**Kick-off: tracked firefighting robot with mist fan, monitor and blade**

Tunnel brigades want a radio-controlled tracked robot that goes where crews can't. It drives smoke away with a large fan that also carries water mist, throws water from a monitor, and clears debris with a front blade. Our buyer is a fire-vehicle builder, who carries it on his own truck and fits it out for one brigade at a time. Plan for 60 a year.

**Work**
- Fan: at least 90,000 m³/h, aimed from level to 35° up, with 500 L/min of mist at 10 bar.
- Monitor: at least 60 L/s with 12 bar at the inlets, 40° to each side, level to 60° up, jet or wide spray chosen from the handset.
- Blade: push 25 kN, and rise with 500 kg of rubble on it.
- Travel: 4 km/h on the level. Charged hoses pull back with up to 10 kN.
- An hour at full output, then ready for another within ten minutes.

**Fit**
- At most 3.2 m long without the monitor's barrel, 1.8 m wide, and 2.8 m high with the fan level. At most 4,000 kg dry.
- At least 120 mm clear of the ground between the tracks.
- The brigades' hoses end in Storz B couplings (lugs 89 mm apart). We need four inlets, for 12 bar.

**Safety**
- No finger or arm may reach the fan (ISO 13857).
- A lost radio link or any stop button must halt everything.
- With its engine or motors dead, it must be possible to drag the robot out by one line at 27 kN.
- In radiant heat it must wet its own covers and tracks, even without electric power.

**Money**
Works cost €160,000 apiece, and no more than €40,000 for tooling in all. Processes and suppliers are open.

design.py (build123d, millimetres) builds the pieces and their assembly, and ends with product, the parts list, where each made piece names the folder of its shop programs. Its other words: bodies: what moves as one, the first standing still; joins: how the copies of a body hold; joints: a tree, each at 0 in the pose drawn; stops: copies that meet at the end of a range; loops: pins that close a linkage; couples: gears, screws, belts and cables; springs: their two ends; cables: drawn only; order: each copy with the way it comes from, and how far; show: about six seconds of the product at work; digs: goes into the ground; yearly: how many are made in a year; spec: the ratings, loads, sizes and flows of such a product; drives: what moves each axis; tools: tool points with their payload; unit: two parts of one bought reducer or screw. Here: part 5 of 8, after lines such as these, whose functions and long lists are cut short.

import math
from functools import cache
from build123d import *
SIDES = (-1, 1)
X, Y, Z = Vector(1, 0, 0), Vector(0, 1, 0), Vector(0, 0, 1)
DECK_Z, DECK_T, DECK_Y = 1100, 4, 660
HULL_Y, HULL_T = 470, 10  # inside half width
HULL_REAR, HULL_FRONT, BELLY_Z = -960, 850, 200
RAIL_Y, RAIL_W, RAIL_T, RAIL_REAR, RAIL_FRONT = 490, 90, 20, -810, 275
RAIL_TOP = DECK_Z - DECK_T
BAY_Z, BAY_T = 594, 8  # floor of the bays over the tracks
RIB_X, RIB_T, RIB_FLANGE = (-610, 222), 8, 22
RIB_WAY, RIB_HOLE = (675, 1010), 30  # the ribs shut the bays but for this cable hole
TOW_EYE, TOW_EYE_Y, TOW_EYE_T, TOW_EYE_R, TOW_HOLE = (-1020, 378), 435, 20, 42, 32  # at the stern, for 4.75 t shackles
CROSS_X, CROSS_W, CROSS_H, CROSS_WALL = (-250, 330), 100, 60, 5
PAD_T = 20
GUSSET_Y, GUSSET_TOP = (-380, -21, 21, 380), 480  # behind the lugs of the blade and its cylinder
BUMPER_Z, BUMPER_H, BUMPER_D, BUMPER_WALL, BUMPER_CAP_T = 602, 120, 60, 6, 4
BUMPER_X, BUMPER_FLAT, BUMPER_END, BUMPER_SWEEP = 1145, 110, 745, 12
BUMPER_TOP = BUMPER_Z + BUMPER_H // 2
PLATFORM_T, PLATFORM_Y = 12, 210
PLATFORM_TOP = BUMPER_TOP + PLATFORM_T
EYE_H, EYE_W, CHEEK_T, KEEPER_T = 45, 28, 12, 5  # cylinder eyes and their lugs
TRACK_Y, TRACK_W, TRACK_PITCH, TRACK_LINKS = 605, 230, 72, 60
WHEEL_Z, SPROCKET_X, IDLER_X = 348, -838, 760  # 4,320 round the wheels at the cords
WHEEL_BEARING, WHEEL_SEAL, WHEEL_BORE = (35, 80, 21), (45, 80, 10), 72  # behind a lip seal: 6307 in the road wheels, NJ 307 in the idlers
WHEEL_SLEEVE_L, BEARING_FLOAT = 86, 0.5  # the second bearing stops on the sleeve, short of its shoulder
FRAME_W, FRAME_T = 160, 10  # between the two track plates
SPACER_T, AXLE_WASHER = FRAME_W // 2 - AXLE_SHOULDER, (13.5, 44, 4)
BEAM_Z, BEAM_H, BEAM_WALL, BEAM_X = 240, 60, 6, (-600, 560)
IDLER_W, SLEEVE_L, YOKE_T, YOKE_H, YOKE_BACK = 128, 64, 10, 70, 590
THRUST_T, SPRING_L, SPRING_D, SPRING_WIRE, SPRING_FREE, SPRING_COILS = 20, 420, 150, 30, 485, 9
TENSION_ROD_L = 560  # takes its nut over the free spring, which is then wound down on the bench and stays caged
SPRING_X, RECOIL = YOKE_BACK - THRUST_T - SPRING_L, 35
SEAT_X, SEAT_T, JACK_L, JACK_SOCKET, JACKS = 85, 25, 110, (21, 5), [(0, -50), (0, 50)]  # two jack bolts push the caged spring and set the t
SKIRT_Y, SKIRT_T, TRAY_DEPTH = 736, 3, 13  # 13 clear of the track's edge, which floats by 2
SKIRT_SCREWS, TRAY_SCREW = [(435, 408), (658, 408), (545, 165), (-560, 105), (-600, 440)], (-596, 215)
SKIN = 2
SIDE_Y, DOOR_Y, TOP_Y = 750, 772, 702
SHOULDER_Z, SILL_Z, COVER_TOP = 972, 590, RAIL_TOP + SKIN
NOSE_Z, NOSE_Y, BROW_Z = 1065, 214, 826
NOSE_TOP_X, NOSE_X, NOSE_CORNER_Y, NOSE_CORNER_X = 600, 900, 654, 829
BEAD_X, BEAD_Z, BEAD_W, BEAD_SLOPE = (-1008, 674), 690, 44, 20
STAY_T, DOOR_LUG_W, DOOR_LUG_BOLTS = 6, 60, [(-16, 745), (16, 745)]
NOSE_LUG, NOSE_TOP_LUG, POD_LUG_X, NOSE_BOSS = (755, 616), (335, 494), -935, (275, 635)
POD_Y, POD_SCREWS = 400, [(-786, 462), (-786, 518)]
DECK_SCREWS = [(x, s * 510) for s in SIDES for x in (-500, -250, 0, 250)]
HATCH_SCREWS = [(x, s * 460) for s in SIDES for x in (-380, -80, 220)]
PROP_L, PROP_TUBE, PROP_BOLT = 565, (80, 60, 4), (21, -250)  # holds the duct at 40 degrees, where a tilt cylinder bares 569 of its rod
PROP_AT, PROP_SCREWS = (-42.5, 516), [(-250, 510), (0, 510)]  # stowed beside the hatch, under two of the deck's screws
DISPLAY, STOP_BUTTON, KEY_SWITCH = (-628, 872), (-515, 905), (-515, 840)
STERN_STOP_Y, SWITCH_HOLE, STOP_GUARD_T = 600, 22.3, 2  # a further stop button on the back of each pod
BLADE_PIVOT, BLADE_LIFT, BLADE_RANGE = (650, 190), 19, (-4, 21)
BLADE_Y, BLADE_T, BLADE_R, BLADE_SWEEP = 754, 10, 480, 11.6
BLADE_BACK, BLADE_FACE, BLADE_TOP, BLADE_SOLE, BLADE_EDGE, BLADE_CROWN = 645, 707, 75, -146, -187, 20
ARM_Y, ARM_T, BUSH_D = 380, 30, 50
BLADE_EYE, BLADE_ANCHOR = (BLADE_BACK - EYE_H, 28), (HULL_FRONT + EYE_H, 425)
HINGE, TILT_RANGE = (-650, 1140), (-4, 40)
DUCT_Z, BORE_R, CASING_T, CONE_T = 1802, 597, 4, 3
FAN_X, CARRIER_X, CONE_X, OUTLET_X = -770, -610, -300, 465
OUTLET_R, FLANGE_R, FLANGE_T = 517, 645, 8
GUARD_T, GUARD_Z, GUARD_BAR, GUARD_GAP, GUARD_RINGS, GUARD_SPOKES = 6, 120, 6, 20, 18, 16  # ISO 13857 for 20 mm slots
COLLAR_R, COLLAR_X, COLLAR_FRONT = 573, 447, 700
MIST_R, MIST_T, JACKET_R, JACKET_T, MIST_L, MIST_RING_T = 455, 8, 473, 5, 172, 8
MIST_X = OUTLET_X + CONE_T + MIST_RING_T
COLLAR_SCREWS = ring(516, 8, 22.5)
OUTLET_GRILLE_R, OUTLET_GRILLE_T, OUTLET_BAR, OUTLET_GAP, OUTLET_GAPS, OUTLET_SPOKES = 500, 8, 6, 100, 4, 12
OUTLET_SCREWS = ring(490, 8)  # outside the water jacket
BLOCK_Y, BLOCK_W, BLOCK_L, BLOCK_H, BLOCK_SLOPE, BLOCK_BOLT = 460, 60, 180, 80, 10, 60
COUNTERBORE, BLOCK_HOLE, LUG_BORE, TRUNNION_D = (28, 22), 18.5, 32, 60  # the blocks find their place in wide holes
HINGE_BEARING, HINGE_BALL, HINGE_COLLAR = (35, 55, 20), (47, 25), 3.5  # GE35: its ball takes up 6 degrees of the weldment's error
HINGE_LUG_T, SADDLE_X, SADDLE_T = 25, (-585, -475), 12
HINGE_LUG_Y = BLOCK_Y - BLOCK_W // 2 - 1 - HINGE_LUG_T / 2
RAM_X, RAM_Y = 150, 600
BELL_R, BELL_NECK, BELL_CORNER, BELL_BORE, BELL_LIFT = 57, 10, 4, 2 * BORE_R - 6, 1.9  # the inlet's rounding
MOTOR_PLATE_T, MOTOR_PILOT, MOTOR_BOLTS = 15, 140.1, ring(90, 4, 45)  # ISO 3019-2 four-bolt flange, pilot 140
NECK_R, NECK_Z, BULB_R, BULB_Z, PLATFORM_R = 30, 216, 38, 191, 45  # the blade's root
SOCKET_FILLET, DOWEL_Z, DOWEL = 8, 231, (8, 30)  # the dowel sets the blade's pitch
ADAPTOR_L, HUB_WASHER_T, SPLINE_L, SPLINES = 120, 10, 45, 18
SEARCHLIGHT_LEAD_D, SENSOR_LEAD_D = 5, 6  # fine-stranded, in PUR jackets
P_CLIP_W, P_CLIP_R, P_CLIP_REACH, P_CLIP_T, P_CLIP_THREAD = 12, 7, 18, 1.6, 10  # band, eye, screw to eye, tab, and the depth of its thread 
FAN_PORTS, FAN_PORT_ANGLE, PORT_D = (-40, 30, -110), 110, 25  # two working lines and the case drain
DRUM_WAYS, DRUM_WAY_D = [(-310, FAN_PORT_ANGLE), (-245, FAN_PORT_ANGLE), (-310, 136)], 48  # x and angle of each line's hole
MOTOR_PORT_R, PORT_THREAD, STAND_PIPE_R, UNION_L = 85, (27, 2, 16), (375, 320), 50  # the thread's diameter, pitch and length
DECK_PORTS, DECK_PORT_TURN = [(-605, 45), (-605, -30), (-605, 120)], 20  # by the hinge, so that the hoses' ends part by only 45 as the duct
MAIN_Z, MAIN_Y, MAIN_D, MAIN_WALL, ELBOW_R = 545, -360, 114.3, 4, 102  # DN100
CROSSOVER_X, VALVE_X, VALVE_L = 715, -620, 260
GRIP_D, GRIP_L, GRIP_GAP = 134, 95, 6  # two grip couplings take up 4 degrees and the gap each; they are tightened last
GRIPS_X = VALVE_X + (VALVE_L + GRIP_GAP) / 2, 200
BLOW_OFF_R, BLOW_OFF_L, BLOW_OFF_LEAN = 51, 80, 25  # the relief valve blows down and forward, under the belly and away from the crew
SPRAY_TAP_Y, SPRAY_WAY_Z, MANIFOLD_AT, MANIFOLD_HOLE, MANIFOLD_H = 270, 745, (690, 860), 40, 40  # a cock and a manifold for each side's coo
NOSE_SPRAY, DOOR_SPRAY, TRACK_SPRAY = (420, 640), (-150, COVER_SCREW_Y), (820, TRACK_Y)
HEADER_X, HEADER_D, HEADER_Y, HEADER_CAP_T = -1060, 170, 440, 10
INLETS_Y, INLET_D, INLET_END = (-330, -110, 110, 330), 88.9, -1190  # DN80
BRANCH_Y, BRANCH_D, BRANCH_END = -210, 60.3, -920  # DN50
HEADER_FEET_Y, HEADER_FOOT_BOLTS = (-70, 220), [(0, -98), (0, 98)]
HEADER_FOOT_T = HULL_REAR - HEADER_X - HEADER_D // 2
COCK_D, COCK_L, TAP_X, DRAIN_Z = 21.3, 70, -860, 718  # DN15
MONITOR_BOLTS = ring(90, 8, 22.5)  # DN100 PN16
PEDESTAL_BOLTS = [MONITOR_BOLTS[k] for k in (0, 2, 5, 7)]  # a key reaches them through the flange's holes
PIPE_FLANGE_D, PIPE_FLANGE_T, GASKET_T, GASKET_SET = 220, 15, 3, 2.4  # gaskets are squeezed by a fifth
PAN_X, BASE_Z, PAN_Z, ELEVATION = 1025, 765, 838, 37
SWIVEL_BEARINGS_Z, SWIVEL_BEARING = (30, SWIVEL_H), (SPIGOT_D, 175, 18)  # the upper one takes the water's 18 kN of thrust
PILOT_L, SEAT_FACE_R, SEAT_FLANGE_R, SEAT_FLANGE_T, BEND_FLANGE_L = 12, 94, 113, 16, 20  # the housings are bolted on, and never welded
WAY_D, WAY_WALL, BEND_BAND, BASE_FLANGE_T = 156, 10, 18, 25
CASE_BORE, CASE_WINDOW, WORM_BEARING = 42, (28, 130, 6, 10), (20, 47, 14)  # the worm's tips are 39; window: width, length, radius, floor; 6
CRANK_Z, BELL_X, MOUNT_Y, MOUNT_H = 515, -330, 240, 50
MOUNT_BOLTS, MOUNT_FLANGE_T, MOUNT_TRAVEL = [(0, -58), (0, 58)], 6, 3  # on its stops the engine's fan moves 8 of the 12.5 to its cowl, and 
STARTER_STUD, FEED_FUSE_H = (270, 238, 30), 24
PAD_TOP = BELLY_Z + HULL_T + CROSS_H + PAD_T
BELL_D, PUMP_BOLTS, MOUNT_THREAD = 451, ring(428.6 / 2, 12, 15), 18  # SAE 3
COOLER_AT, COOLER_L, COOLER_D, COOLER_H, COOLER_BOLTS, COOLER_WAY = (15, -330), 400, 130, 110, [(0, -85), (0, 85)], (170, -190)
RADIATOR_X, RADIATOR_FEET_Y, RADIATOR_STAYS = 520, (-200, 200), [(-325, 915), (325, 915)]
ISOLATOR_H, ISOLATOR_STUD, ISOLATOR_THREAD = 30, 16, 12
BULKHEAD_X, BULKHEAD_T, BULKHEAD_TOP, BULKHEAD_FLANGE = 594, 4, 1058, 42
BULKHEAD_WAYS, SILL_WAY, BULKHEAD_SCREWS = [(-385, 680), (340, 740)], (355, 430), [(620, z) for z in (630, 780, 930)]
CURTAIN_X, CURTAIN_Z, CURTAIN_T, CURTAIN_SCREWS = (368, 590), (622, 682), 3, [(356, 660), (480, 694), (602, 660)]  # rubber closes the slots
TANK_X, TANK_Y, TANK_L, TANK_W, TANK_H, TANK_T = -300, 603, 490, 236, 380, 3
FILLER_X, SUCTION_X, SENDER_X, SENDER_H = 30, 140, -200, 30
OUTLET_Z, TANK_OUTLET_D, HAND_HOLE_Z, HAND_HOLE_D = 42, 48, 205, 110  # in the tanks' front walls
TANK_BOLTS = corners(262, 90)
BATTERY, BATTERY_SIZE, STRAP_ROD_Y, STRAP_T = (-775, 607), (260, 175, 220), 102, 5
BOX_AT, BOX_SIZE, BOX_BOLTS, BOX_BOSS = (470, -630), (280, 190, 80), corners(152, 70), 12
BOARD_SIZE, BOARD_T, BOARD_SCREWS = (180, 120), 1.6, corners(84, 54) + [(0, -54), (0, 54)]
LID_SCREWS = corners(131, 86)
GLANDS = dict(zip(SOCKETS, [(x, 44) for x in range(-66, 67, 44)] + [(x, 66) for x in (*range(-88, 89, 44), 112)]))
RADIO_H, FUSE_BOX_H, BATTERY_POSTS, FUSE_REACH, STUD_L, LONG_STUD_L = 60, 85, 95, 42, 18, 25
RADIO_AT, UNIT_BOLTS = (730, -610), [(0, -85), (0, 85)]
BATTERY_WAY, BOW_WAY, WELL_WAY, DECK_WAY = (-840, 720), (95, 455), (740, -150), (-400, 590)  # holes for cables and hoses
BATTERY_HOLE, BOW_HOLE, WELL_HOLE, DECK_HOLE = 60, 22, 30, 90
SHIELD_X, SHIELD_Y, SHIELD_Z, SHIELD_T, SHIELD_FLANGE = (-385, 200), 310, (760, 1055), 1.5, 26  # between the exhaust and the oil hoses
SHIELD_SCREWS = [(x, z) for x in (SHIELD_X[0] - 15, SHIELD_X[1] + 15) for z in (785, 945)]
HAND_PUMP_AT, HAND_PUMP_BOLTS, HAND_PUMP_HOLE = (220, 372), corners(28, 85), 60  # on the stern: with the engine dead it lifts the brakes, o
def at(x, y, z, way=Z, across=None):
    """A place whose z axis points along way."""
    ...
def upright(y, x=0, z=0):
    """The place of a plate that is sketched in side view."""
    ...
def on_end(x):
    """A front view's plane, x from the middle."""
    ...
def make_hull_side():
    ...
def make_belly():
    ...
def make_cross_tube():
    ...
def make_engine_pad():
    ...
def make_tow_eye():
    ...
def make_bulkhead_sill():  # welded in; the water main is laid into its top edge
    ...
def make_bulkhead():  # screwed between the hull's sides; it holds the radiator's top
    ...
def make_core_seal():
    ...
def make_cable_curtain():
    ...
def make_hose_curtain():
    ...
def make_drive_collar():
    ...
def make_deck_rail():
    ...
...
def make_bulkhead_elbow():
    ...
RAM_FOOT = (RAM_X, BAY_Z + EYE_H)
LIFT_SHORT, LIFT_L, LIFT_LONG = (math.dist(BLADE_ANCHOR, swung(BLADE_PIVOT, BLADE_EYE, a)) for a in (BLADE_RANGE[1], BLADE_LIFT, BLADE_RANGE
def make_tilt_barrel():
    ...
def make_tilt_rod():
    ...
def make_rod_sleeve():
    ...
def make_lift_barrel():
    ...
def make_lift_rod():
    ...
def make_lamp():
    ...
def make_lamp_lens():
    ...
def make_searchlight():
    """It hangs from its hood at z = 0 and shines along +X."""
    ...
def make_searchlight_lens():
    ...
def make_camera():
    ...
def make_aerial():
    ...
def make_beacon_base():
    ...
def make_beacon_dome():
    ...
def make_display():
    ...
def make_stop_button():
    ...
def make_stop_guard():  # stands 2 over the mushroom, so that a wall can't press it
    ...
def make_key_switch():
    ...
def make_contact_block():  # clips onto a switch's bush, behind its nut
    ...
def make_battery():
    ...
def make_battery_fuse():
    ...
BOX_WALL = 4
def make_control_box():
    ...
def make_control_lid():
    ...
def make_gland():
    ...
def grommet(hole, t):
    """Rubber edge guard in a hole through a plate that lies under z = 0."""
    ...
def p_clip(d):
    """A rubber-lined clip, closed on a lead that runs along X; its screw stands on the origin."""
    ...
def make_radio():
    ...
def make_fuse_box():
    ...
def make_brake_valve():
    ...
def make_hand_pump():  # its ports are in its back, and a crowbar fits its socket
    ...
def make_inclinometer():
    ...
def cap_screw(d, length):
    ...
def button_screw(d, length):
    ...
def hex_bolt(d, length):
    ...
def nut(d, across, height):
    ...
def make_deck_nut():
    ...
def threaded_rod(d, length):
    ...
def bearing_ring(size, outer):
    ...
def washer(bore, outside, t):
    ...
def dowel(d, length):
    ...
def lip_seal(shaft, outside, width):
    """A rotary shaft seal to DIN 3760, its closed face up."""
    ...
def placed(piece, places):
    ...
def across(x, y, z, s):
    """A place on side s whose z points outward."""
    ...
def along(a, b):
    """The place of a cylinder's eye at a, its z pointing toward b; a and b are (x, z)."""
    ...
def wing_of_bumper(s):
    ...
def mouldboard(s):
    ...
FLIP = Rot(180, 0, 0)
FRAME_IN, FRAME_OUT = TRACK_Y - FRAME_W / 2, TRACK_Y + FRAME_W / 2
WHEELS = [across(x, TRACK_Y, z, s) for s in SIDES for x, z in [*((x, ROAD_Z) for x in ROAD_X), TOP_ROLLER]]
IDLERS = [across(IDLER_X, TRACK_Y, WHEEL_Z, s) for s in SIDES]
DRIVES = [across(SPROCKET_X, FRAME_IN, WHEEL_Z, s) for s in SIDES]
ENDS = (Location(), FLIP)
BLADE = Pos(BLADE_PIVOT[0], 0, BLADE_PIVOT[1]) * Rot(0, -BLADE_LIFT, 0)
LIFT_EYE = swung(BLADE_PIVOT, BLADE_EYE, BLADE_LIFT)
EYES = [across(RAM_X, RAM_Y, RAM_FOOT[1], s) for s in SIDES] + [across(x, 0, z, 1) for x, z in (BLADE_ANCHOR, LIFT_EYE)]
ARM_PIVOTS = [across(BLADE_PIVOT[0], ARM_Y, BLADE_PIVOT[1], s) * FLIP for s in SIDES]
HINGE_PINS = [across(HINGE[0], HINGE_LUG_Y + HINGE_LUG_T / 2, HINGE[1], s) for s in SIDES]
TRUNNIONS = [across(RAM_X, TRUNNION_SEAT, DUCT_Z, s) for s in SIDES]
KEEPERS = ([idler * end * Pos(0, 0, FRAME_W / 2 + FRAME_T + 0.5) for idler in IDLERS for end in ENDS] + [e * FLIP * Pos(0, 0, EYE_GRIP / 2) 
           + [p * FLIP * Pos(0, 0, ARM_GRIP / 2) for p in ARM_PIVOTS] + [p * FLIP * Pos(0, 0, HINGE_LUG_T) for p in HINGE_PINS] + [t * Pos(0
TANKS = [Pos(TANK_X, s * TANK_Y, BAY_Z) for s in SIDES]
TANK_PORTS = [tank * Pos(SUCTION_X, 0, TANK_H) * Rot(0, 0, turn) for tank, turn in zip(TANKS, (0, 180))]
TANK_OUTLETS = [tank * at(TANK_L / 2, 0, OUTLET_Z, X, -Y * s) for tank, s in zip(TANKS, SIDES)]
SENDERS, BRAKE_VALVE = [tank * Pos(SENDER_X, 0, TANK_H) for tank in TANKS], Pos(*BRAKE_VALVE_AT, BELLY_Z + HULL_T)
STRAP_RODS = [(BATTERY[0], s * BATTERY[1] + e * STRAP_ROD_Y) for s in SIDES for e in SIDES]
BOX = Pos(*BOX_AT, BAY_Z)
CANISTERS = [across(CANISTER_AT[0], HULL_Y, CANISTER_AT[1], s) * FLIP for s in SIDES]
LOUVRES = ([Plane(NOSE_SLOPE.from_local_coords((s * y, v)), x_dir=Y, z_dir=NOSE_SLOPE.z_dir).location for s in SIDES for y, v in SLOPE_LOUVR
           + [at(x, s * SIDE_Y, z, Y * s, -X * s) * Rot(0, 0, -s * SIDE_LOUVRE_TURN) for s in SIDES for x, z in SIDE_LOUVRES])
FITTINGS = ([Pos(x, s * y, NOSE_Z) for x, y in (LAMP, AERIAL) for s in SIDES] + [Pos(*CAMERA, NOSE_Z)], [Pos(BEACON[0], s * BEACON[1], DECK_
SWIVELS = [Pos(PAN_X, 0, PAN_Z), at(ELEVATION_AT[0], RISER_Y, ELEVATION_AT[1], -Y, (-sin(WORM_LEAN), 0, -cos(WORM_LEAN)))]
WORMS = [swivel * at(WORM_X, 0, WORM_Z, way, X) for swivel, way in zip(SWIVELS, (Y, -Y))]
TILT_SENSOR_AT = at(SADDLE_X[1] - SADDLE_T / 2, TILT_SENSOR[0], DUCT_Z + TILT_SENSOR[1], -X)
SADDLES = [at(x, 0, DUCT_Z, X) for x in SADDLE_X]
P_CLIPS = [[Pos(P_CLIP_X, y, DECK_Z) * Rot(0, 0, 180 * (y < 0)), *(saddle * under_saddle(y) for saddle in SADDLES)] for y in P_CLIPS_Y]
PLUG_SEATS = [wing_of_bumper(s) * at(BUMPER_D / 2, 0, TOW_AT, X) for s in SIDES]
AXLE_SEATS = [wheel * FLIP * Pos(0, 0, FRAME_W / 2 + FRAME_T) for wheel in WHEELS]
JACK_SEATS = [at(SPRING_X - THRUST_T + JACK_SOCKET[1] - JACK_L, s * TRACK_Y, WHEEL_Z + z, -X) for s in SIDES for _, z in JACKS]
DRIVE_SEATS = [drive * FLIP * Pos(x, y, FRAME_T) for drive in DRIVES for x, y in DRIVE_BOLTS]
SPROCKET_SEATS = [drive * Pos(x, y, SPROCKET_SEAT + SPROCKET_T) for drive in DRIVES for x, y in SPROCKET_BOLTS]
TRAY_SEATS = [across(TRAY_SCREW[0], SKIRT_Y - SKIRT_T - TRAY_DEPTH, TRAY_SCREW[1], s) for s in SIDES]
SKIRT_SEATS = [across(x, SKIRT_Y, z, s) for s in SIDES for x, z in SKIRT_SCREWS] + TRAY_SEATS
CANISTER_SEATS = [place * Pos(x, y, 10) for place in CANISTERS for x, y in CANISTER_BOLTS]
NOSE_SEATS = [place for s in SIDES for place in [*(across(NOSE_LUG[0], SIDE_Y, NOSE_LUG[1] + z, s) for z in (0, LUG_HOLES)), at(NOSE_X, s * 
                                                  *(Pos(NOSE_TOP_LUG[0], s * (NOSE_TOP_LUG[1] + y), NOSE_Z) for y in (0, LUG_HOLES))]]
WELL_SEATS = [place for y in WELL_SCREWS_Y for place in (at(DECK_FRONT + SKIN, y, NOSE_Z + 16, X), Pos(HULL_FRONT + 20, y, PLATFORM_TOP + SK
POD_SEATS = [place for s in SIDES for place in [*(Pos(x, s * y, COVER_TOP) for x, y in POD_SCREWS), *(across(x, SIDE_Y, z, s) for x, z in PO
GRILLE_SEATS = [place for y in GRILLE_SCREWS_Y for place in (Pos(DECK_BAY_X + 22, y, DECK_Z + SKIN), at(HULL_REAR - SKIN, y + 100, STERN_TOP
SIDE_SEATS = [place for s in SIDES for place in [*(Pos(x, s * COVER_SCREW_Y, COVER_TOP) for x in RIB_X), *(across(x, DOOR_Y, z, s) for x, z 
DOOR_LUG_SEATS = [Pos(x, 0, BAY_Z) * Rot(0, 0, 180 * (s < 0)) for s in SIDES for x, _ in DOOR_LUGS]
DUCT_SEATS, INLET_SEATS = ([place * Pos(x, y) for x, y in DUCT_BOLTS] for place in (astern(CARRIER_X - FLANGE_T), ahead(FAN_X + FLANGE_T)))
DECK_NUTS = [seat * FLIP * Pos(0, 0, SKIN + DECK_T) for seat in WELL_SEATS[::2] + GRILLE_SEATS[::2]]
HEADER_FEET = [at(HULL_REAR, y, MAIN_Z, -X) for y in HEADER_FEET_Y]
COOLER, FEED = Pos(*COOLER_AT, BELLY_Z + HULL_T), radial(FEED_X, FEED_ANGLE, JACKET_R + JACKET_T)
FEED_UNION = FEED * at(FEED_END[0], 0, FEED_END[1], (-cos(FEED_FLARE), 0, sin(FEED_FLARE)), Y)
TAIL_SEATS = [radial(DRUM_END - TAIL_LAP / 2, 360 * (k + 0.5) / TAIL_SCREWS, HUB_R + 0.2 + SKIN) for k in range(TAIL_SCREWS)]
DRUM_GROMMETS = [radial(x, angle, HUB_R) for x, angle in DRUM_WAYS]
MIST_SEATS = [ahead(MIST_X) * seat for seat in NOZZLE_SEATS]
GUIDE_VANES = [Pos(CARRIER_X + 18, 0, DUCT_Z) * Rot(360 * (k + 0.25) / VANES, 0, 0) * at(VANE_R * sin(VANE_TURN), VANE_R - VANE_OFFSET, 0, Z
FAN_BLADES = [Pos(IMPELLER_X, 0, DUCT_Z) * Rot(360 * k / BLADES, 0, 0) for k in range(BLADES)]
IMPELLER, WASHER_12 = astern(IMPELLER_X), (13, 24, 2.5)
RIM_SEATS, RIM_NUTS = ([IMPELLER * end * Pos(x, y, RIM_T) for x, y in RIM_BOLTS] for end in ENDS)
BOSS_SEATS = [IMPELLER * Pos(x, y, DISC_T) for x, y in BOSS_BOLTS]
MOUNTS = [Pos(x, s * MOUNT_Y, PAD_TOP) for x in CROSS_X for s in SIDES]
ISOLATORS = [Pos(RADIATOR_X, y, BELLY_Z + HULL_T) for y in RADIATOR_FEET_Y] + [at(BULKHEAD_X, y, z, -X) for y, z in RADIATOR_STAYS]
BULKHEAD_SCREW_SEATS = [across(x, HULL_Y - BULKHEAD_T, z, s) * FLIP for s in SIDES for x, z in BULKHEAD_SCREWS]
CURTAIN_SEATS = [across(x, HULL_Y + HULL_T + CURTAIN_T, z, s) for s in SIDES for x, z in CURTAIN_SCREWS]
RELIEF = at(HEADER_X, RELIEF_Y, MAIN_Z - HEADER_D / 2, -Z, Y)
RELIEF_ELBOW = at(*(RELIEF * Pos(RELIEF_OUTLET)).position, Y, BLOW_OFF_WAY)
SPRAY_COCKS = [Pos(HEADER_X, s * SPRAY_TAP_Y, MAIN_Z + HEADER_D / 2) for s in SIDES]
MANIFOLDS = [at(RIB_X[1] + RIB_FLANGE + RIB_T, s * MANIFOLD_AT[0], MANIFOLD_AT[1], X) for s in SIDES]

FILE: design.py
# Each spray nozzle's place, and the thickness of the plate that it stands in
SPRAYS = [(at(x, s * y, z, out), t) for (x, y), z, out, t in ((NOSE_SPRAY, NOSE_Z, Z, SKIN), (DOOR_SPRAY, COVER_TOP, Z, SKIN), (TRACK_SPRAY, BAY_Z - BAY_T, -Z, BAY_T)) for s in SIDES]
HAND_PUMP, FEED_FUSE = at(HULL_REAR, *HAND_PUMP_AT, -X, Z), Pos(BELL_X, 0, CRANK_Z) * at(*STARTER_STUD, Y)
DECK_SWIVELS = [Pos(x, y, DECK_Z) * Rot(0, 0, DECK_PORT_TURN - 90) for x, y in DECK_PORTS]
STAND_PIPES, MOTOR_PIPES = [radial(x, angle, MOTOR_PORT_R) for x, angle in DRUM_WAYS[:2]], radial(0, FAN_PORT_ANGLE, 0)
KEY_SEAT, STOP_SEATS = across(KEY_SWITCH[0], DOOR_Y, KEY_SWITCH[1], 1), [on_pod(-1), on_pod(1), across(STOP_BUTTON[0], DOOR_Y, STOP_BUTTON[1], 1)]
STOPS = [seat * Pos(0, 0, STOP_GUARD_T) for seat in STOP_SEATS]
SEARCHLIGHTS = [seat * Pos(0, 0, -SKIN) for seat in HOOD_SEATS]
PROP = at(*PROP_AT, DECK_Z + PROP_TUBE[0] / 2, X, Z)  # its open side up


def bend(start, heading, toward):
    return Plane(start, x_dir=heading, z_dir=Vector(heading).cross(Vector(toward))).location


if __name__ == "__main__":
    wheel_bearings = [wheel * end * Pos(0, 0, WHEEL_SLEEVE_L / 2) for wheel in WHEELS for end in ENDS]
    idler_bearings = [idler * end * Pos(0, 0, SLEEVE_L / 2) for idler in IDLERS for end in ENDS]
    swivel_bearings = [swivel * Pos(0, 0, z) for swivel in SWIVELS for z in SWIVEL_BEARINGS_Z]
    worm_bearings = [worm * end * Pos(0, 0, CASE_END - WORM_BEARING[2]) for worm in WORMS for end in ENDS]
    hinge_bearings = [pin * Pos(0, 0, HINGE_COLLAR + HINGE_BALL[1] / 2) for pin in HINGE_PINS]
    cover_screw, sheet_screw, long_sheet_screw, dome = button_screw(8, 12), button_screw(6, 10), button_screw(6, 12), make_beacon_dome()
    wheel_seal = lip_seal(*WHEEL_SEAL)
    assembly = Compound(children=[
        # Hull
        Location() * make_belly(),  # Belly-1
        *placed(make_hull_side(), [upright(s * (HULL_Y + HULL_T / 2)) for s in SIDES]),  # Hull side
        *placed(make_cross_tube(), [at(x, 0, BELLY_Z + HULL_T + CROSS_H / 2, Y, X) for x in CROSS_X]),  # Cross tube
        *placed(make_engine_pad(), [Pos(x, s * MOUNT_Y, PAD_TOP - PAD_T) for x in CROSS_X for s in SIDES]),  # Engine pad
        *placed(make_drive_collar(), [across(SPROCKET_X, HULL_Y + HULL_T, WHEEL_Z, s) for s in SIDES]),  # Drive collar
        *placed(make_deck_rail(), [Pos(0, s * RAIL_Y, RAIL_TOP) * Pos(0, 0, -RAIL_T / 2) * ENDS[s < 0] * Pos(0, 0, RAIL_T / 2) for s in SIDES]),  # Deck rail
        *placed(make_bay_floor(), [Pos(0, 0, BAY_Z - BAY_T / 2) * ENDS[s < 0] for s in SIDES]),  # Bay floor
        *placed(make_right_bay_rib(), [Pos(x, 0, 0) for x in RIB_X]),  # Right bay rib
        *placed(make_left_bay_rib(), [Pos(x, 0, 0) for x in RIB_X]),  # Left bay rib
        *placed(make_cover_lug(), [at(NOSE_LUG[0], s * (SIDE_Y - SKIN), NOSE_LUG[1], Y * s, -X * s) for s in SIDES]
                + [Pos(NOSE_TOP_LUG[0], s * NOSE_TOP_LUG[1], NOSE_Z - SKIN) * Rot(0, 0, 180 * (s < 0)) for s in SIDES]),  # Cover lug
        Location() * make_right_pod_stay(),  # Right pod stay-1
        Location() * make_left_pod_stay(),  # Left pod stay-1
        *placed(make_door_lug(), DOOR_LUG_SEATS),  # Door lug
        *placed(cap_screw(6, 12), [seat * Pos(x, y, STAY_T) for seat in DOOR_LUG_SEATS for x, y in DOOR_LUG_BOLTS]),  # Lug screw
        *placed(make_nose_post(), [at(NOSE_X - SKIN, s * NOSE_BOSS[0], NOSE_BOSS[1], X) for s in SIDES]),  # Nose post
        at(BUMPER_X - BUMPER_D / 2, 0, BUMPER_Z, Y, X) * make_bumper_middle(),  # Bumper middle-1
        *placed(make_bumper_wing(), [wing_of_bumper(s) for s in SIDES]),  # Bumper wing
        *placed(make_bumper_cap(), [wing_of_bumper(s) * Pos(0, 0, BUMPER_WING) for s in SIDES]),  # Bumper cap
        *placed(nut(16, 24, 13), [seat * FLIP * Pos(0, 0, BUMPER_WALL) for seat in PLUG_SEATS]),  # Bumper nut
        *placed(hex_bolt(16, 20), PLUG_SEATS),  # Bumper plug
        Pos(0, 0, BUMPER_TOP + PLATFORM_T / 2) * make_platform(),  # Platform-1
        *placed(make_eye_lug(), [eye_at * turn * Pos(0, 0, e * (EYE_GRIP - CHEEK_T) / 2) for eye_at, turn in zip(EYES, (Rot(0, 0, 0), Rot(0, 0, 180), Rot(0, 0, -90), Rot(0, 0, 90 - BLADE_LIFT))) for e in SIDES]),  # Eye lug
        *placed(make_blade_lug(), [upright(s * ARM_Y + e * (ARM_GRIP - CHEEK_T) / 2, *BLADE_PIVOT) * Rot(0, 0, BOW) for s in SIDES for e in SIDES]),  # Blade lug
        *placed(make_bow_gusset(), [upright(y) for y in GUSSET_Y]),  # Bow gusset
        *placed(make_tow_eye(), [upright(s * TOW_EYE_Y, *TOW_EYE) for s in SIDES]),  # Tow eye
        Location() * make_bulkhead_sill(),  # Bulkhead sill-1
        # Running gear
        *placed(make_inner_track_plate(), [upright(s * (FRAME_IN - FRAME_T / 2)) for s in SIDES]),  # Inner track plate
        *placed(make_outer_track_plate(), [upright(s * (FRAME_OUT + FRAME_T / 2)) for s in SIDES]),  # Outer track plate
        *placed(make_track_beam(), [at(sum(BEAM_X) / 2, s * TRACK_Y, BEAM_Z, X) for s in SIDES]),  # Track beam
        *placed(make_spring_seat(), [at(SEAT_X, s * TRACK_Y, WHEEL_Z, X) for s in SIDES]),  # Spring seat
        *placed(hex_bolt(20, JACK_L), JACK_SEATS),  # Jack bolt
        *placed(nut(20, 30, 10), [at(SEAT_X - SEAT_T, s * TRACK_Y, WHEEL_Z + z, -X) for s in SIDES for _, z in JACKS]),  # Jack nut
        *placed(make_skirt_post(), [across(x, SKIRT_Y - SKIRT_T, z, s) for s in SIDES for x, z in SKIRT_SCREWS]),  # Skirt post
        *placed(make_tray_post(), [seat * Pos(0, 0, -SKIRT_T) for seat in TRAY_SEATS]),  # Tray post
        *placed(make_road_wheel(), WHEELS),  # Road wheel
        *placed(make_road_axle(), WHEELS),  # Road axle
        *placed(bearing_ring(WHEEL_BEARING, False), wheel_bearings),  # Wheel bearing inner
        *placed(bearing_ring(WHEEL_BEARING, True), wheel_bearings),  # Wheel bearing outer
        *placed(make_wheel_sleeve(), [wheel * Pos(0, 0, -WHEEL_SLEEVE_L / 2) for wheel in WHEELS]),  # Wheel sleeve
        *placed(make_wheel_spacer(), [wheel * Pos(0, 0, -FRAME_W / 2) for wheel in WHEELS] + [bearing * Pos(0, 0, WHEEL_BEARING[2] + SPACER_T) * FLIP for bearing in idler_bearings]),  # Wheel spacer
        *placed(wheel_seal, [wheel * end * Pos(0, 0, seal_z(WHEEL_SLEEVE_L)) for wheel in WHEELS for end in ENDS]),  # Wheel seal
        *placed(washer(*AXLE_WASHER), AXLE_SEATS),  # Axle washer
        *placed(hex_bolt(12, 30), [seat * Pos(0, 0, AXLE_WASHER[2]) for seat in AXLE_SEATS]),  # Axle bolt
        *placed(make_idler(), IDLERS),  # Idler
        *placed(make_idler_axle(), IDLERS),  # Idler axle
        *placed(bearing_ring(WHEEL_BEARING, False), idler_bearings),  # Idler bearing inner
        *placed(bearing_ring(WHEEL_BEARING, True), idler_bearings),  # Idler bearing outer
        *placed(make_idler_sleeve(), [idler * Pos(0, 0, -SLEEVE_L / 2) for idler in IDLERS]),  # Idler sleeve
        *placed(wheel_seal, [idler * end * Pos(0, 0, seal_z(SLEEVE_L)) for idler in IDLERS for end in ENDS]),  # Idler seal
        *placed(make_yoke_arm(), [idler * Pos(0, 0, e * (FRAME_W / 2 - 1 - YOKE_T / 2)) for idler in IDLERS for e in SIDES]),  # Yoke arm
        *placed(make_yoke_back(), [at(YOKE_BACK - THRUST_T, s * TRACK_Y, WHEEL_Z, X) for s in SIDES]),  # Yoke back
        *placed(make_recoil_spring(), [at(SPRING_X, s * TRACK_Y, WHEEL_Z, X) for s in SIDES]),  # Recoil spring
        *placed(make_spring_plate(), [at(SPRING_X - THRUST_T, s * TRACK_Y, WHEEL_Z, X) for s in SIDES]),  # Spring plate
        *placed(threaded_rod(24, TENSION_ROD_L), [at(YOKE_BACK, s * TRACK_Y, WHEEL_Z, X) for s in SIDES]),  # Tension rod
        *placed(nut(24, 36, 21.5), [at(SPRING_X - THRUST_T, s * TRACK_Y, WHEEL_Z, -X) for s in SIDES]),  # Tension nut
        *placed(nut(24, 36, 12), [at(SPRING_X - THRUST_T - 21.5, s * TRACK_Y, WHEEL_Z, -X) for s in SIDES]),  # Lock nut
        *placed(make_travel_motor(), DRIVES),  # Travel motor
        *placed(make_travel_hub(), DRIVES),  # Travel hub
        *placed(cap_screw(12, 30), DRIVE_SEATS),  # Drive bolt
        *placed(make_sprocket(), [upright(s * TRACK_Y, SPROCKET_X, WHEEL_Z) for s in SIDES]),  # Sprocket
        *placed(cap_screw(12, 45), SPROCKET_SEATS),  # Sprocket bolt
        *placed(make_track(), [upright(s * TRACK_Y) for s in SIDES]),  # Track
        Location() * make_right_skirt(),  # Right skirt-1
        Location() * make_left_skirt(),  # Left skirt-1
        Location() * make_right_skirt_tray(),  # Right skirt tray-1
        Location() * make_left_skirt_tray(),  # Left skirt tray-1
        *placed(button_screw(8, 16), SKIRT_SEATS),  # Skirt screw
        # Water pipes
        at(HEADER_X, 0, MAIN_Z, Y, X) * make_header(),  # Header-1
        *placed(make_header_cap(), [across(HEADER_X, HEADER_Y, MAIN_Z, s) for s in SIDES]),  # Header cap
        *placed(make_inlet_stub(), [at(INLET_START, y, MAIN_Z, -X) for y in INLETS_Y]),  # Inlet stub
        *placed(make_hose_coupling(), [at(INLET_END, y, MAIN_Z, -X) for y in INLETS_Y]),  # Hose coupling
        at(BRANCH_START, BRANCH_Y, MAIN_Z, X) * make_branch_stub(),  # Branch stub-1
        at(BRANCH_END, BRANCH_Y, MAIN_Z, X, Z) * make_mist_valve(),  # Mist valve-1
        at(MAIN_START, MAIN_Y, MAIN_Z, X) * make_main_tail(),  # Main tail-1
        *placed(make_cock(), [at(HEADER_X, 0, MAIN_Z - HEADER_D / 2, -Z, X), Pos(TAP_X, MAIN_Y, MAIN_Z + MAIN_D / 2), at(PAN_X, -MAIN_D / 2, DRAIN_Z, -Y, -X), *SPRAY_COCKS]),  # Cock
        *placed(make_header_foot(), HEADER_FEET),  # Header foot
        *placed(hex_bolt(10, 25), [foot * Pos(x, y, HEADER_FOOT_T) for foot in HEADER_FEET for x, y in HEADER_FOOT_BOLTS]),  # Header bolt
        at(VALVE_X - VALVE_L / 2, MAIN_Y, MAIN_Z, X, Z) * make_main_valve(),  # Main valve-1
        at(GRIPS_X[0] + GRIP_GAP / 2, MAIN_Y, MAIN_Z, X) * make_main_pipe(),  # Main pipe-1
        at(GRIPS_X[1] + GRIP_GAP / 2, MAIN_Y, MAIN_Z, X) * make_main_stub(),  # Main stub-1
        *placed(make_pipe_coupling(), [at(x, MAIN_Y, MAIN_Z, X, -Y) for x in GRIPS_X]),  # Pipe coupling
        RELIEF * make_relief_valve(),  # Relief valve-1
        RELIEF_ELBOW * make_relief_elbow(),  # Relief elbow-1
        RELIEF_ELBOW * at(BLOW_OFF_R, 0, BLOW_OFF_R, X) * make_down_pipe(),  # Down pipe-1
        *placed(make_spray_manifold(), MANIFOLDS),  # Spray manifold
        *placed(cap_screw(6, 12), [manifold * Pos(x, y, 5) for manifold in MANIFOLDS for x, y in UNIT_BOLTS]),  # Manifold screw
        *placed(make_spray_nozzle(), [place for place, _ in SPRAYS]),  # Spray nozzle
        *placed(nut(12, 18, 10.8), [place * FLIP * Pos(0, 0, t) for place, t in SPRAYS]),  # Spray nut
        *placed(make_pipe_elbow(), [at(CROSSOVER_X - ELBOW_R, MAIN_Y, MAIN_Z, X, Y), at(CROSSOVER_X, -ELBOW_R, MAIN_Z, Y, X), at(PAN_X - ELBOW_R, 0, MAIN_Z, X, Z)]),  # Pipe elbow
        at(CROSSOVER_X, MAIN_Y + ELBOW_R, MAIN_Z, Y) * make_crossover(),  # Crossover-1
        at(CROSSOVER_X + ELBOW_R, 0, MAIN_Z, X) * make_bow_pipe(),  # Bow pipe-1
        Pos(PAN_X, 0, MAIN_Z + ELBOW_R) * make_pedestal(),  # Pedestal-1
        Pos(PAN_X, 0, PLATFORM_TOP) * make_pedestal_foot(),  # Pedestal foot-1
        *placed(cap_screw(10, 25), [Pos(PAN_X + x, y, PLATFORM_TOP + PIPE_FLANGE_T) for x, y in PEDESTAL_BOLTS]),  # Pedestal bolt
        Pos(PAN_X, 0, PIPE_TOP - PIPE_FLANGE_T) * make_pedestal_flange(),  # Pedestal flange-1
        Pos(PAN_X, 0, PIPE_TOP - (GASKET_T - GASKET_SET) / 2) * make_flange_gasket(),  # Flange gasket-1
        # Power and electrics
        *placed(make_engine_mount(), MOUNTS),  # Engine mount
        *placed(hex_bolt(12, 25), [mount * Pos(x, y, MOUNT_FLANGE_T) for mount in MOUNTS for x, y in MOUNT_BOLTS]),  # Mount bolt
        Pos(BELL_X, 0, CRANK_Z) * make_engine(),  # Engine-1
        FEED_FUSE * make_feed_fuse(),  # Feed fuse-1
        *placed(hex_bolt(12, 30), [Pos(x, s * MOUNT_Y, PAD_TOP + MOUNT_H + FOOT_T) for x in CROSS_X for s in SIDES]),  # Engine bolt
        at(BELL_X, 0, CRANK_Z, -X, Z) * make_pump_stack(),  # Pump stack-1
        *placed(hex_bolt(10, 35), [at(BELL_X - PUMP_STAGES[0][0], y, CRANK_Z + z, -X) for y, z in PUMP_BOLTS]),  # Pump bolt
        Pos(RADIATOR_X, 0, BELLY_Z + HULL_T) * make_radiator(),  # Radiator-1
        *placed(make_isolator(), ISOLATORS),  # Isolator
        *placed(nut(10, 16, 8.4), [place * FLIP * Pos(0, 0, BULKHEAD_T) for place in ISOLATORS[2:]]),  # Isolator nut
        *placed(hex_bolt(10, 20), [place * Pos(0, 0, ISOLATOR_H + 10) for place in ISOLATORS]),  # Radiator bolt
        Location() * make_bulkhead(),  # Bulkhead-1
        *placed(cap_screw(8, 12), BULKHEAD_SCREW_SEATS),  # Bulkhead screw
        *placed(grommet(DECK_HOLE, BULKHEAD_T), [at(BULKHEAD_X, y, z, -X) for y, z in [*BULKHEAD_WAYS, SILL_WAY]]),  # Bulkhead grommet
        Location() * make_core_seal(),  # Core seal-1

        upright(-HULL_Y - HULL_T - CURTAIN_T / 2) * make_cable_curtain(),  # Cable curtain-1
        upright(HULL_Y + HULL_T + CURTAIN_T / 2) * make_hose_curtain(),  # Hose curtain-1
        *placed(long_sheet_screw, CURTAIN_SEATS),  # Curtain screw
        COOLER * make_water_cooler(),  # Water cooler-1
        *placed(hex_bolt(10, 20), [COOLER * Pos(x, y, 10) for x, y in COOLER_BOLTS]),  # Cooler bolt
        CANISTERS[0] * make_air_cleaner(),  # Air cleaner-1
        CANISTERS[1] * make_silencer(),  # Silencer-1
        CANISTERS[1] * make_lagging(),  # Lagging-1
        *placed(hex_bolt(10, 20), CANISTER_SEATS),  # Canister bolt
        Location() * make_heat_shield(),  # Heat shield-1
        *placed(sheet_screw, [at(x, HULL_Y - SHIELD_T, z, -Y) for x, z in SHIELD_SCREWS]),  # Shield screw
        BRAKE_VALVE * make_brake_valve(),  # Brake valve-1
        *placed(cap_screw(6, 12), [BRAKE_VALVE * Pos(x, y, 5) for x, y in UNIT_BOLTS]),  # Brake valve screw
        HAND_PUMP * make_hand_pump(),  # Hand pump-1
        *placed(hex_bolt(8, 20), [HAND_PUMP * Pos(x, y, 10) for x, y in HAND_PUMP_BOLTS]),  # Hand pump bolt
        *placed(make_tank_base(), TANKS),  # Tank base
        *placed(make_tank_hood(), TANKS),  # Tank hood
        *placed(make_tank_side(), [tank * upright(e * (TANK_W - TANK_T) / 2) for tank in TANKS for e in SIDES]),  # Tank side
        *placed(make_filler_cap(), [tank * Pos(FILLER_X, 0, TANK_H) for tank in TANKS]),  # Filler
        *placed(make_tank_baffle(), TANKS),  # Tank baffle
        TANK_PORTS[0] * make_suction_elbow(),  # Suction pipe-1
        TANK_PORTS[1] * make_return_filter(),  # Return filter-1
        *placed(make_tank_outlet(), TANK_OUTLETS),  # Tank outlet
        *placed(make_hand_hole(), [tank * at(TANK_L / 2, 0, HAND_HOLE_Z, X) for tank in TANKS]),  # Hand hole
        *placed(make_level_sender(), SENDERS),  # Level sender
        *placed(cap_screw(8, 12), [tank * Pos(x, y, TANK_T) for tank in TANKS for x, y in TANK_BOLTS]),  # Tank screw
        *placed(make_battery_tray(), [Pos(BATTERY[0], s * BATTERY[1], BAY_Z) for s in SIDES]),  # Battery tray
        *placed(make_battery(), [Pos(BATTERY[0], s * BATTERY[1], BAY_Z) for s in SIDES]),  # Battery
        *placed(make_battery_fuse(), [Pos(BATTERY[0] + BATTERY_POSTS, s * BATTERY[1], BAY_Z + BATTERY_SIZE[2]) for s in SIDES]),  # Battery fuse
        *placed(make_battery_strap(), [Pos(BATTERY[0], s * BATTERY[1], BAY_Z + BATTERY_SIZE[2]) for s in SIDES]),  # Battery strap
        *placed(threaded_rod(8, 245), [Pos(x, y, BAY_Z - BAY_T + 245) for x, y in STRAP_RODS]),  # Strap rod
        *placed(nut(8, 13, 6.8), [Pos(x, y, BAY_Z + BATTERY_SIZE[2] + STRAP_T) for x, y in STRAP_RODS]),  # Strap nut
        Pos(BOX_AT[0], -BOX_AT[1], BAY_Z) * make_valve_block(),  # Valve block-1
        *placed(cap_screw(6, 16), [Pos(BOX_AT[0] + x, y - BOX_AT[1], BAY_Z + 10) for x, y in BOX_BOLTS]),  # Valve screw
        BOX * make_control_box(),  # Control box-1
        BOX * Pos(0, 0, BOX_WALL + BOX_BOSS) * make_controller_board(),  # Controller board-1
        *placed(cap_screw(3, 8), [BOX * Pos(x, y, BOX_WALL + BOX_BOSS + BOARD_T) for x, y in BOARD_SCREWS]),  # Board screw
        *placed(make_gland(), [BOX * at(x, BOX_SIZE[1] / 2, z, Y) for x, z in GLANDS.values()]),  # Gland
        BOX * Pos(0, 0, BOX_SIZE[2]) * make_control_lid(),  # Control lid-1
        *placed(cap_screw(4, 12), [BOX * Pos(x, y, BOX_SIZE[2] + BOX_WALL) for x, y in LID_SCREWS]),  # Lid screw
        Pos(*RADIO_AT, BAY_Z) * make_radio(),  # Radio-1
        Pos(RADIO_AT[0], -RADIO_AT[1], BAY_Z) * make_fuse_box(),  # Fuse box-1
        *placed(cap_screw(6, 12), [BOX * Pos(x, y, 5) for x, y in BOX_BOLTS] + [Pos(RADIO_AT[0] + x, y - s * RADIO_AT[1], BAY_Z + 5) for s in SIDES for x, y in UNIT_BOLTS]),  # Unit screw
        # Covers and fittings
        Location() * make_deck(),  # Deck-1
        *placed(make_deck_nut(), DECK_NUTS),  # Deck nut
        *placed(make_bulkhead_elbow(), DECK_SWIVELS),  # Deck swivel
        *placed(button_screw(8, 16), [Pos(x, y, DECK_Z + PROP_TUBE[2] * ((x, y) in PROP_SCREWS)) for x, y in DECK_SCREWS]),  # Deck screw
        PROP * make_duct_prop(),  # Duct prop-1
        PROP * at(PROP_BOLT[0], PROP_TUBE[1] / 2, PROP_BOLT[1], Y) * hex_bolt(10, 70),  # Prop bolt-1
        PROP * at(PROP_BOLT[0], -PROP_TUBE[1] / 2, PROP_BOLT[1], -Y) * nut(10, 16, 8.4),  # Prop nut-1
        Pos(0, 0, DECK_Z) * make_deck_hatch(),  # Deck hatch-1
        *placed(button_screw(8, 20), [Pos(x, y, DECK_Z + DECK_T) for x, y in HATCH_SCREWS]),  # Hatch screw
        *placed(grommet(DECK_HOLE, DECK_T), [Pos(DECK_WAY[0], s * DECK_WAY[1], DECK_Z) for s in SIDES]),  # Deck grommet
        *placed(grommet(BOW_HOLE, HULL_T), [at(HULL_FRONT, s * BOW_WAY[0], BOW_WAY[1], X) for s in SIDES] + [Pos(*COOLER_WAY, BELLY_Z + HULL_T)]),  # Bow grommet
        *placed(grommet(BATTERY_HOLE, HULL_T), [across(BATTERY_WAY[0], HULL_Y, BATTERY_WAY[1], s) * FLIP for s in SIDES]),  # Battery grommet
        Pos(*WELL_WAY, PLATFORM_TOP + SKIN) * grommet(WELL_HOLE, SKIN),  # Well grommet-1
        *placed(grommet(WELL_HOLE, SKIN), [at(HULL_REAR - SKIN, s * SPRAY_TAP_Y, SPRAY_WAY_Z, -X) for s in SIDES]),  # Grille grommet
        *placed(grommet(RIB_HOLE, RIB_T), [at(x + RIB_FLANGE + RIB_T, s * RIB_WAY[0], RIB_WAY[1], X) for s in SIDES for x in RIB_X]),  # Rib grommet
        Location() * make_right_nose(),  # Right nose-1
        Location() * make_left_nose(),  # Left nose-1
        Location() * make_right_cheek(),  # Right cheek-1
        Location() * make_left_cheek(),  # Left cheek-1
        *placed(make_nose_wall(), [upright(s * (NOSE_Y + SKIN / 2)) for s in SIDES]),  # Nose wall
        *placed(make_louvre(), LOUVRES),  # Louvre
        *placed(cover_screw, NOSE_SEATS),  # Nose screw
        Location() * make_nose_well(),  # Nose well-1
        *placed(long_sheet_screw, WELL_SEATS),  # Well screw
        Location() * make_right_pod(),  # Right pod-1
        Location() * make_left_pod(),  # Left pod-1
        *placed(make_pod_wall(), [upright(s * (POD_Y - SKIN / 2)) for s in SIDES]),  # Pod wall
        *placed(cover_screw, POD_SEATS),  # Pod screw
        Location() * make_rear_grille(),  # Rear grille-1
        *placed(long_sheet_screw, GRILLE_SEATS),  # Grille screw
        Location() * make_right_shoulder(),  # Right shoulder-1
        Location() * make_left_shoulder(),  # Left shoulder-1
        Location() * make_right_door(),  # Right door-1
        Location() * make_left_door(),  # Left door-1
        *placed(make_door_bead(), [across(sum(BEAD_X) / 2, DOOR_Y, BEAD_Z, s) for s in SIDES]),  # Door bead
        *placed(cover_screw, SIDE_SEATS),  # Side screw
        across(DISPLAY[0], DOOR_Y, DISPLAY[1], 1) * make_display(),  # Display-1
        *placed(make_stop_guard(), STOP_SEATS),  # Stop guard
        *placed(make_stop_button(), STOPS),  # Stop button
        KEY_SEAT * make_key_switch(),  # Key switch-1
        *placed(nut(22, 27, 4), [seat * FLIP * Pos(0, 0, SKIN) for seat in [*STOP_SEATS, KEY_SEAT]]),  # Switch nut
        *placed(make_contact_block(), [*STOPS, KEY_SEAT]),  # Contact block
        *placed(make_lamp(), FITTINGS[0][:2]),  # Lamp
        *placed(make_lamp_lens(), FITTINGS[0][:2]),  # Lamp lens
        *placed(make_aerial(), FITTINGS[0][2:4]),  # Aerial
        FITTINGS[0][4] * make_camera(),  # Camera-1
        *placed(make_beacon_base(), FITTINGS[1]),  # Beacon base
        FITTINGS[1][0] * dome,  # Blue dome-1
        FITTINGS[1][1] * dome,  # Red dome-1
        *placed(nut(12, 18, 10.8), [place * FLIP * Pos(0, 0, t) for places, t in zip(FITTINGS, (SKIN, DECK_T)) for place in places]),  # Stud nut
        # Blade
        mouldboard(-1) * make_right_mouldboard(),  # Right mouldboard-1
        mouldboard(1) * make_left_mouldboard(),  # Left mouldboard-1
        BLADE * Pos(0, 0, BLADE_TOP - BLADE_T) * make_blade_top(),  # Blade top-1
        BLADE * Pos(0, 0, BLADE_SOLE + BLADE_T / 2) * make_blade_sole(),  # Blade sole-1
        BLADE * on_end(BLADE_BACK).location * make_blade_back(),  # Blade back-1
        *placed(make_blade_rib(), [BLADE * upright(y) for y in (-ARM_Y, 0, ARM_Y)]),  # Blade rib
        *placed(make_blade_end(), [BLADE * upright(s * (BLADE_Y - BLADE_T / 2)) for s in SIDES]),  # Blade end
        *placed(make_blade_arm(), [BLADE * upright(s * ARM_Y) for s in SIDES]),  # Blade arm
        *placed(make_bush(), [pivot * Pos(0, 0, -ARM_T / 2) for pivot in ARM_PIVOTS]),  # Bush
        *placed(make_blade_pin(), [pivot * Pos(0, 0, ARM_GRIP / 2) for pivot in ARM_PIVOTS]),  # Blade pin
        along(BLADE_ANCHOR, LIFT_EYE) * Rot(0, 0, 180) * make_lift_barrel(),  # Lift barrel-1
        along(BLADE_ANCHOR, LIFT_EYE) * Pos(0, 0, LIFT_L) * make_lift_rod(),  # Lift rod-1
        *placed(make_eye_pin(), [eye_at * Pos(0, 0, EYE_GRIP / 2) for eye_at in EYES]),  # Eye pin
        *placed(make_keeper(), KEEPERS),  # Keeper
        *placed(hex_bolt(10, 20), [keeper * Pos(0, 0, KEEPER_T) for keeper in KEEPERS]),  # Keeper bolt
        # Duct
        *placed(make_hinge_block(), [upright(s * BLOCK_Y, *HINGE) for s in SIDES]),  # Hinge block
        *placed(cap_screw(16, 80), [Pos(HINGE[0] + e * BLOCK_BOLT, s * BLOCK_Y, DECK_Z + BLOCK_H - COUNTERBORE[1]) for s in SIDES for e in SIDES]),  # Block screw
        *placed(make_hinge_pin(), HINGE_PINS),  # Hinge pin
        *placed(hinge_bearing(False), hinge_bearings),  # Hinge bearing inner
        *placed(hinge_bearing(True), hinge_bearings),  # Hinge bearing outer
        *placed(make_tilt_barrel(), [Pos(RAM_X, s * RAM_Y, RAM_FOOT[1]) for s in SIDES]),  # Tilt barrel
        *placed(make_tilt_rod(), [Pos(RAM_X, s * RAM_Y, DUCT_Z) for s in SIDES]),  # Tilt rod
        *placed(make_rod_sleeve(), [Pos(RAM_X, s * RAM_Y, DUCT_Z) for s in SIDES]),  # Rod sleeve
        ahead(CARRIER_X) * make_right_carrier_casing(),  # Right carrier casing-1
        ahead(CARRIER_X) * make_left_carrier_casing(),  # Left carrier casing-1
        *placed(make_fan_casing(), [ahead(FAN_X) * Rot(0, 0, a) for a in (0, 180)]),  # Fan casing
        *placed(make_duct_flange(), [ahead(FAN_X), ahead(CARRIER_X - FLANGE_T)]),  # Duct flange
        *placed(make_tapped_flange(), [ahead(CARRIER_X), astern(FAN_X - CONE_T)]),  # Tapped flange
        astern(FAN_X - CONE_T) * make_inlet_ring(),  # Inlet ring-1
        astern(FAN_X - CONE_T - BELL_LIFT) * make_inlet_bell(),  # Inlet bell-1
        astern(FAN_X - CONE_T - GUARD_Z) * make_inlet_guard(),  # Inlet guard-1
        *placed(make_guard_tab(), [seat * Pos(0, 0, -CONE_T - GUARD_T / 2 - 0.15) for seat in GUARD_SEATS]),  # Guard tab
        *placed(sheet_screw, GUARD_SEATS),  # Guard screw
        *placed(hex_bolt(8, 16), DUCT_SEATS),  # Duct bolt
        *placed(hex_bolt(8, 20), INLET_SEATS),  # Inlet bolt
        astern(OUTLET_X) * make_duct_cone(),  # Duct cone-1
        ahead(RAM_X - FRAME_RING_T / 2) * make_trunnion_ring(),  # Trunnion ring-1
        astern(THROAT_FRONT) * make_throat(),  # Throat-1
        *placed(make_saddle(), SADDLES),  # Saddle
        *placed(p_clip(SEARCHLIGHT_LEAD_D), P_CLIPS[0] + P_CLIPS[1]),  # Light lead clip
        *placed(p_clip(SENSOR_LEAD_D), P_CLIPS[2]),  # Sensor lead clip
        *placed(cap_screw(5, 8), [seat * Pos(0, 0, P_CLIP_T) for seats in P_CLIPS for seat in seats]),  # Clip screw
        TILT_SENSOR_AT * make_inclinometer(),  # Inclinometer-1
        TILT_SENSOR_AT * FLIP * Pos(0, 0, SADDLE_T) * nut(12, 18, 10.8),  # Sensor nut-1
        *placed(make_hinge_lug(), [upright(s * HINGE_LUG_Y, *HINGE) for s in SIDES]),  # Hinge lug
        *placed(make_trunnion(), TRUNNIONS),  # Trunnion
        ahead(CARRIER_X) * make_motor_drum(),  # Motor drum-1
        *placed(make_drum_grommet(), DRUM_GROMMETS),  # Drum grommet
        ahead(MOTOR_X - MOTOR_PLATE_T) * make_motor_plate(),  # Motor plate-1
        *placed(make_vane(), GUIDE_VANES),  # Vane
        ahead(MOTOR_X + ADAPTOR_L) * make_fan_motor(),  # Fan motor-1
        ahead(MOTOR_X + ADAPTOR_L) * make_fan_motor_shaft(),  # Fan motor shaft-1
        ahead(MOTOR_X) * make_fan_bearing(),  # Fan bearing-1
        ahead(MOTOR_X) * make_fan_shaft(),  # Fan shaft-1
        *placed(cap_screw(12, 35), [place * Pos(x, y) for place in (ahead(MOTOR_X + ADAPTOR_L + 20), astern(MOTOR_X - MOTOR_PLATE_T)) for x, y in MOTOR_BOLTS]),  # Motor screw
        astern(TAIL_X) * make_tail_cone(),  # Tail cone-1
        *placed(sheet_screw, TAIL_SEATS),  # Tail screw
        *placed(make_bulkhead_elbow(), BULKHEAD_SEATS),  # Bulkhead elbow
        STAND_PIPES[0] * stand_pipe(0),  # Long stand pipe-1
        STAND_PIPES[1] * stand_pipe(1),  # Short stand pipe-1
        MOTOR_PIPES * make_outer_motor_pipe(),  # Outer motor pipe-1
        MOTOR_PIPES * make_inner_motor_pipe(),  # Inner motor pipe-1
        ahead(BOSS_X) * make_impeller_boss(),  # Impeller boss-1
        *placed(make_impeller_disc(), [IMPELLER * FLIP, IMPELLER]),  # Impeller disc
        *placed(make_fan_blade(), FAN_BLADES),  # Fan blade
        *placed(dowel(*DOWEL), [blade * at(NECK_R - DOWEL[1] / 2, 0, DOWEL_Z, X) for blade in FAN_BLADES]),  # Pitch dowel
        *placed(washer(*WASHER_12), RIM_SEATS + BOSS_SEATS + RIM_NUTS),  # Impeller washer
        *placed(cap_screw(12, 120), [seat * Pos(0, 0, WASHER_12[2]) for seat in RIM_SEATS]),  # Rim bolt
        *placed(nut(12, 18, 10.8), [seat * Pos(0, 0, WASHER_12[2]) for seat in RIM_NUTS]),  # Rim nut
        *placed(cap_screw(12, 45), [seat * Pos(0, 0, WASHER_12[2]) for seat in BOSS_SEATS]),  # Boss bolt
        astern(BOSS_X) * make_hub_washer(),  # Hub washer-1
        astern(BOSS_X - HUB_WASHER_T) * hex_bolt(16, 40),  # Hub bolt-1
        ahead(MIST_X - MIST_RING_T) * make_mist_back(),  # Mist back-1
        ahead(MIST_X) * make_mist_ring(),  # Mist ring-1
        ahead(MIST_X) * make_mist_jacket(),  # Mist jacket-1
        ahead(MIST_X + MIST_L) * make_mist_flange(),  # Mist flange-1
        ahead(MIST_X + MIST_L + MIST_RING_T) * make_outlet_grille(),  # Outlet grille-1
        *placed(button_screw(6, 16), [ahead(MIST_X + MIST_L + MIST_RING_T + OUTLET_GRILLE_T) * Pos(x, y) for x, y in OUTLET_SCREWS]),  # Outlet screw
        FEED * make_feed_pipe(),  # Feed pipe-1
        FEED_UNION * make_feed_union(),  # Feed union-1
        *placed(make_mist_nozzle(), MIST_SEATS),  # Mist nozzle
        ahead(LIP_X) * make_collar_lip(),  # Collar lip-1
        *placed(make_collar_band(), [ahead(COLLAR_X) * Rot(0, 0, a) for a in (90, 270)]),  # Collar band
        *placed(sheet_screw, [ahead(LIP_X) * Pos(x, y) for x, y in COLLAR_SCREWS]),  # Collar screw
        KEEL * make_keel(),  # Keel-1
        KEEL_POST[0] * make_keel_post(),  # Keel post-1
        KEEL_SEAT * cover_screw,  # Keel screw-1
        *placed(make_fairing_post(), [seat * Pos(0, 0, -SKIN - 0.05) for seat in REAR_POSTS]),  # Fairing post
        *placed(make_side_post(), [place for place, _, _ in SIDE_POSTS]),  # Side post
        *placed(make_top_post(), [place for place, _, _ in TOP_POSTS]),  # Top post
        *placed(make_middle_post(), [place for place, _, _ in MIDDLE_POSTS]),  # Middle post
        fairing_frame(-1) * make_right_fairing(),  # Right fairing-1
        fairing_frame(1) * make_left_fairing(),  # Left fairing-1
        *placed(make_wing(), [wing_frame(s) for s in SIDES]),  # Wing
        fairing_frame(-1) * make_right_hood(),  # Right hood-1
        fairing_frame(1) * make_left_hood(),  # Left hood-1
        *placed(cover_screw, FAIRING_SEATS),  # Fairing screw
        *placed(cover_screw, HOOD_SEATS),  # Hood screw
        *placed(make_searchlight(), SEARCHLIGHTS),  # Searchlight
        *placed(make_searchlight_lens(), SEARCHLIGHTS),  # Searchlight lens
        # Monitor
        Pos(PAN_X, 0, BASE_Z) * make_monitor_base(),  # Monitor base-1
        *placed(cap_screw(16, 45), [Pos(PAN_X + x, y, BASE_Z + BASE_FLANGE_T) for x, y in MONITOR_BOLTS]),  # Monitor bolt
        *placed(make_swivel_housing(), SWIVELS),  # Swivel housing
        *placed(make_o_ring(), [swivel * Pos(0, 0, -PILOT_L / 2) for swivel in SWIVELS]),  # Housing seal
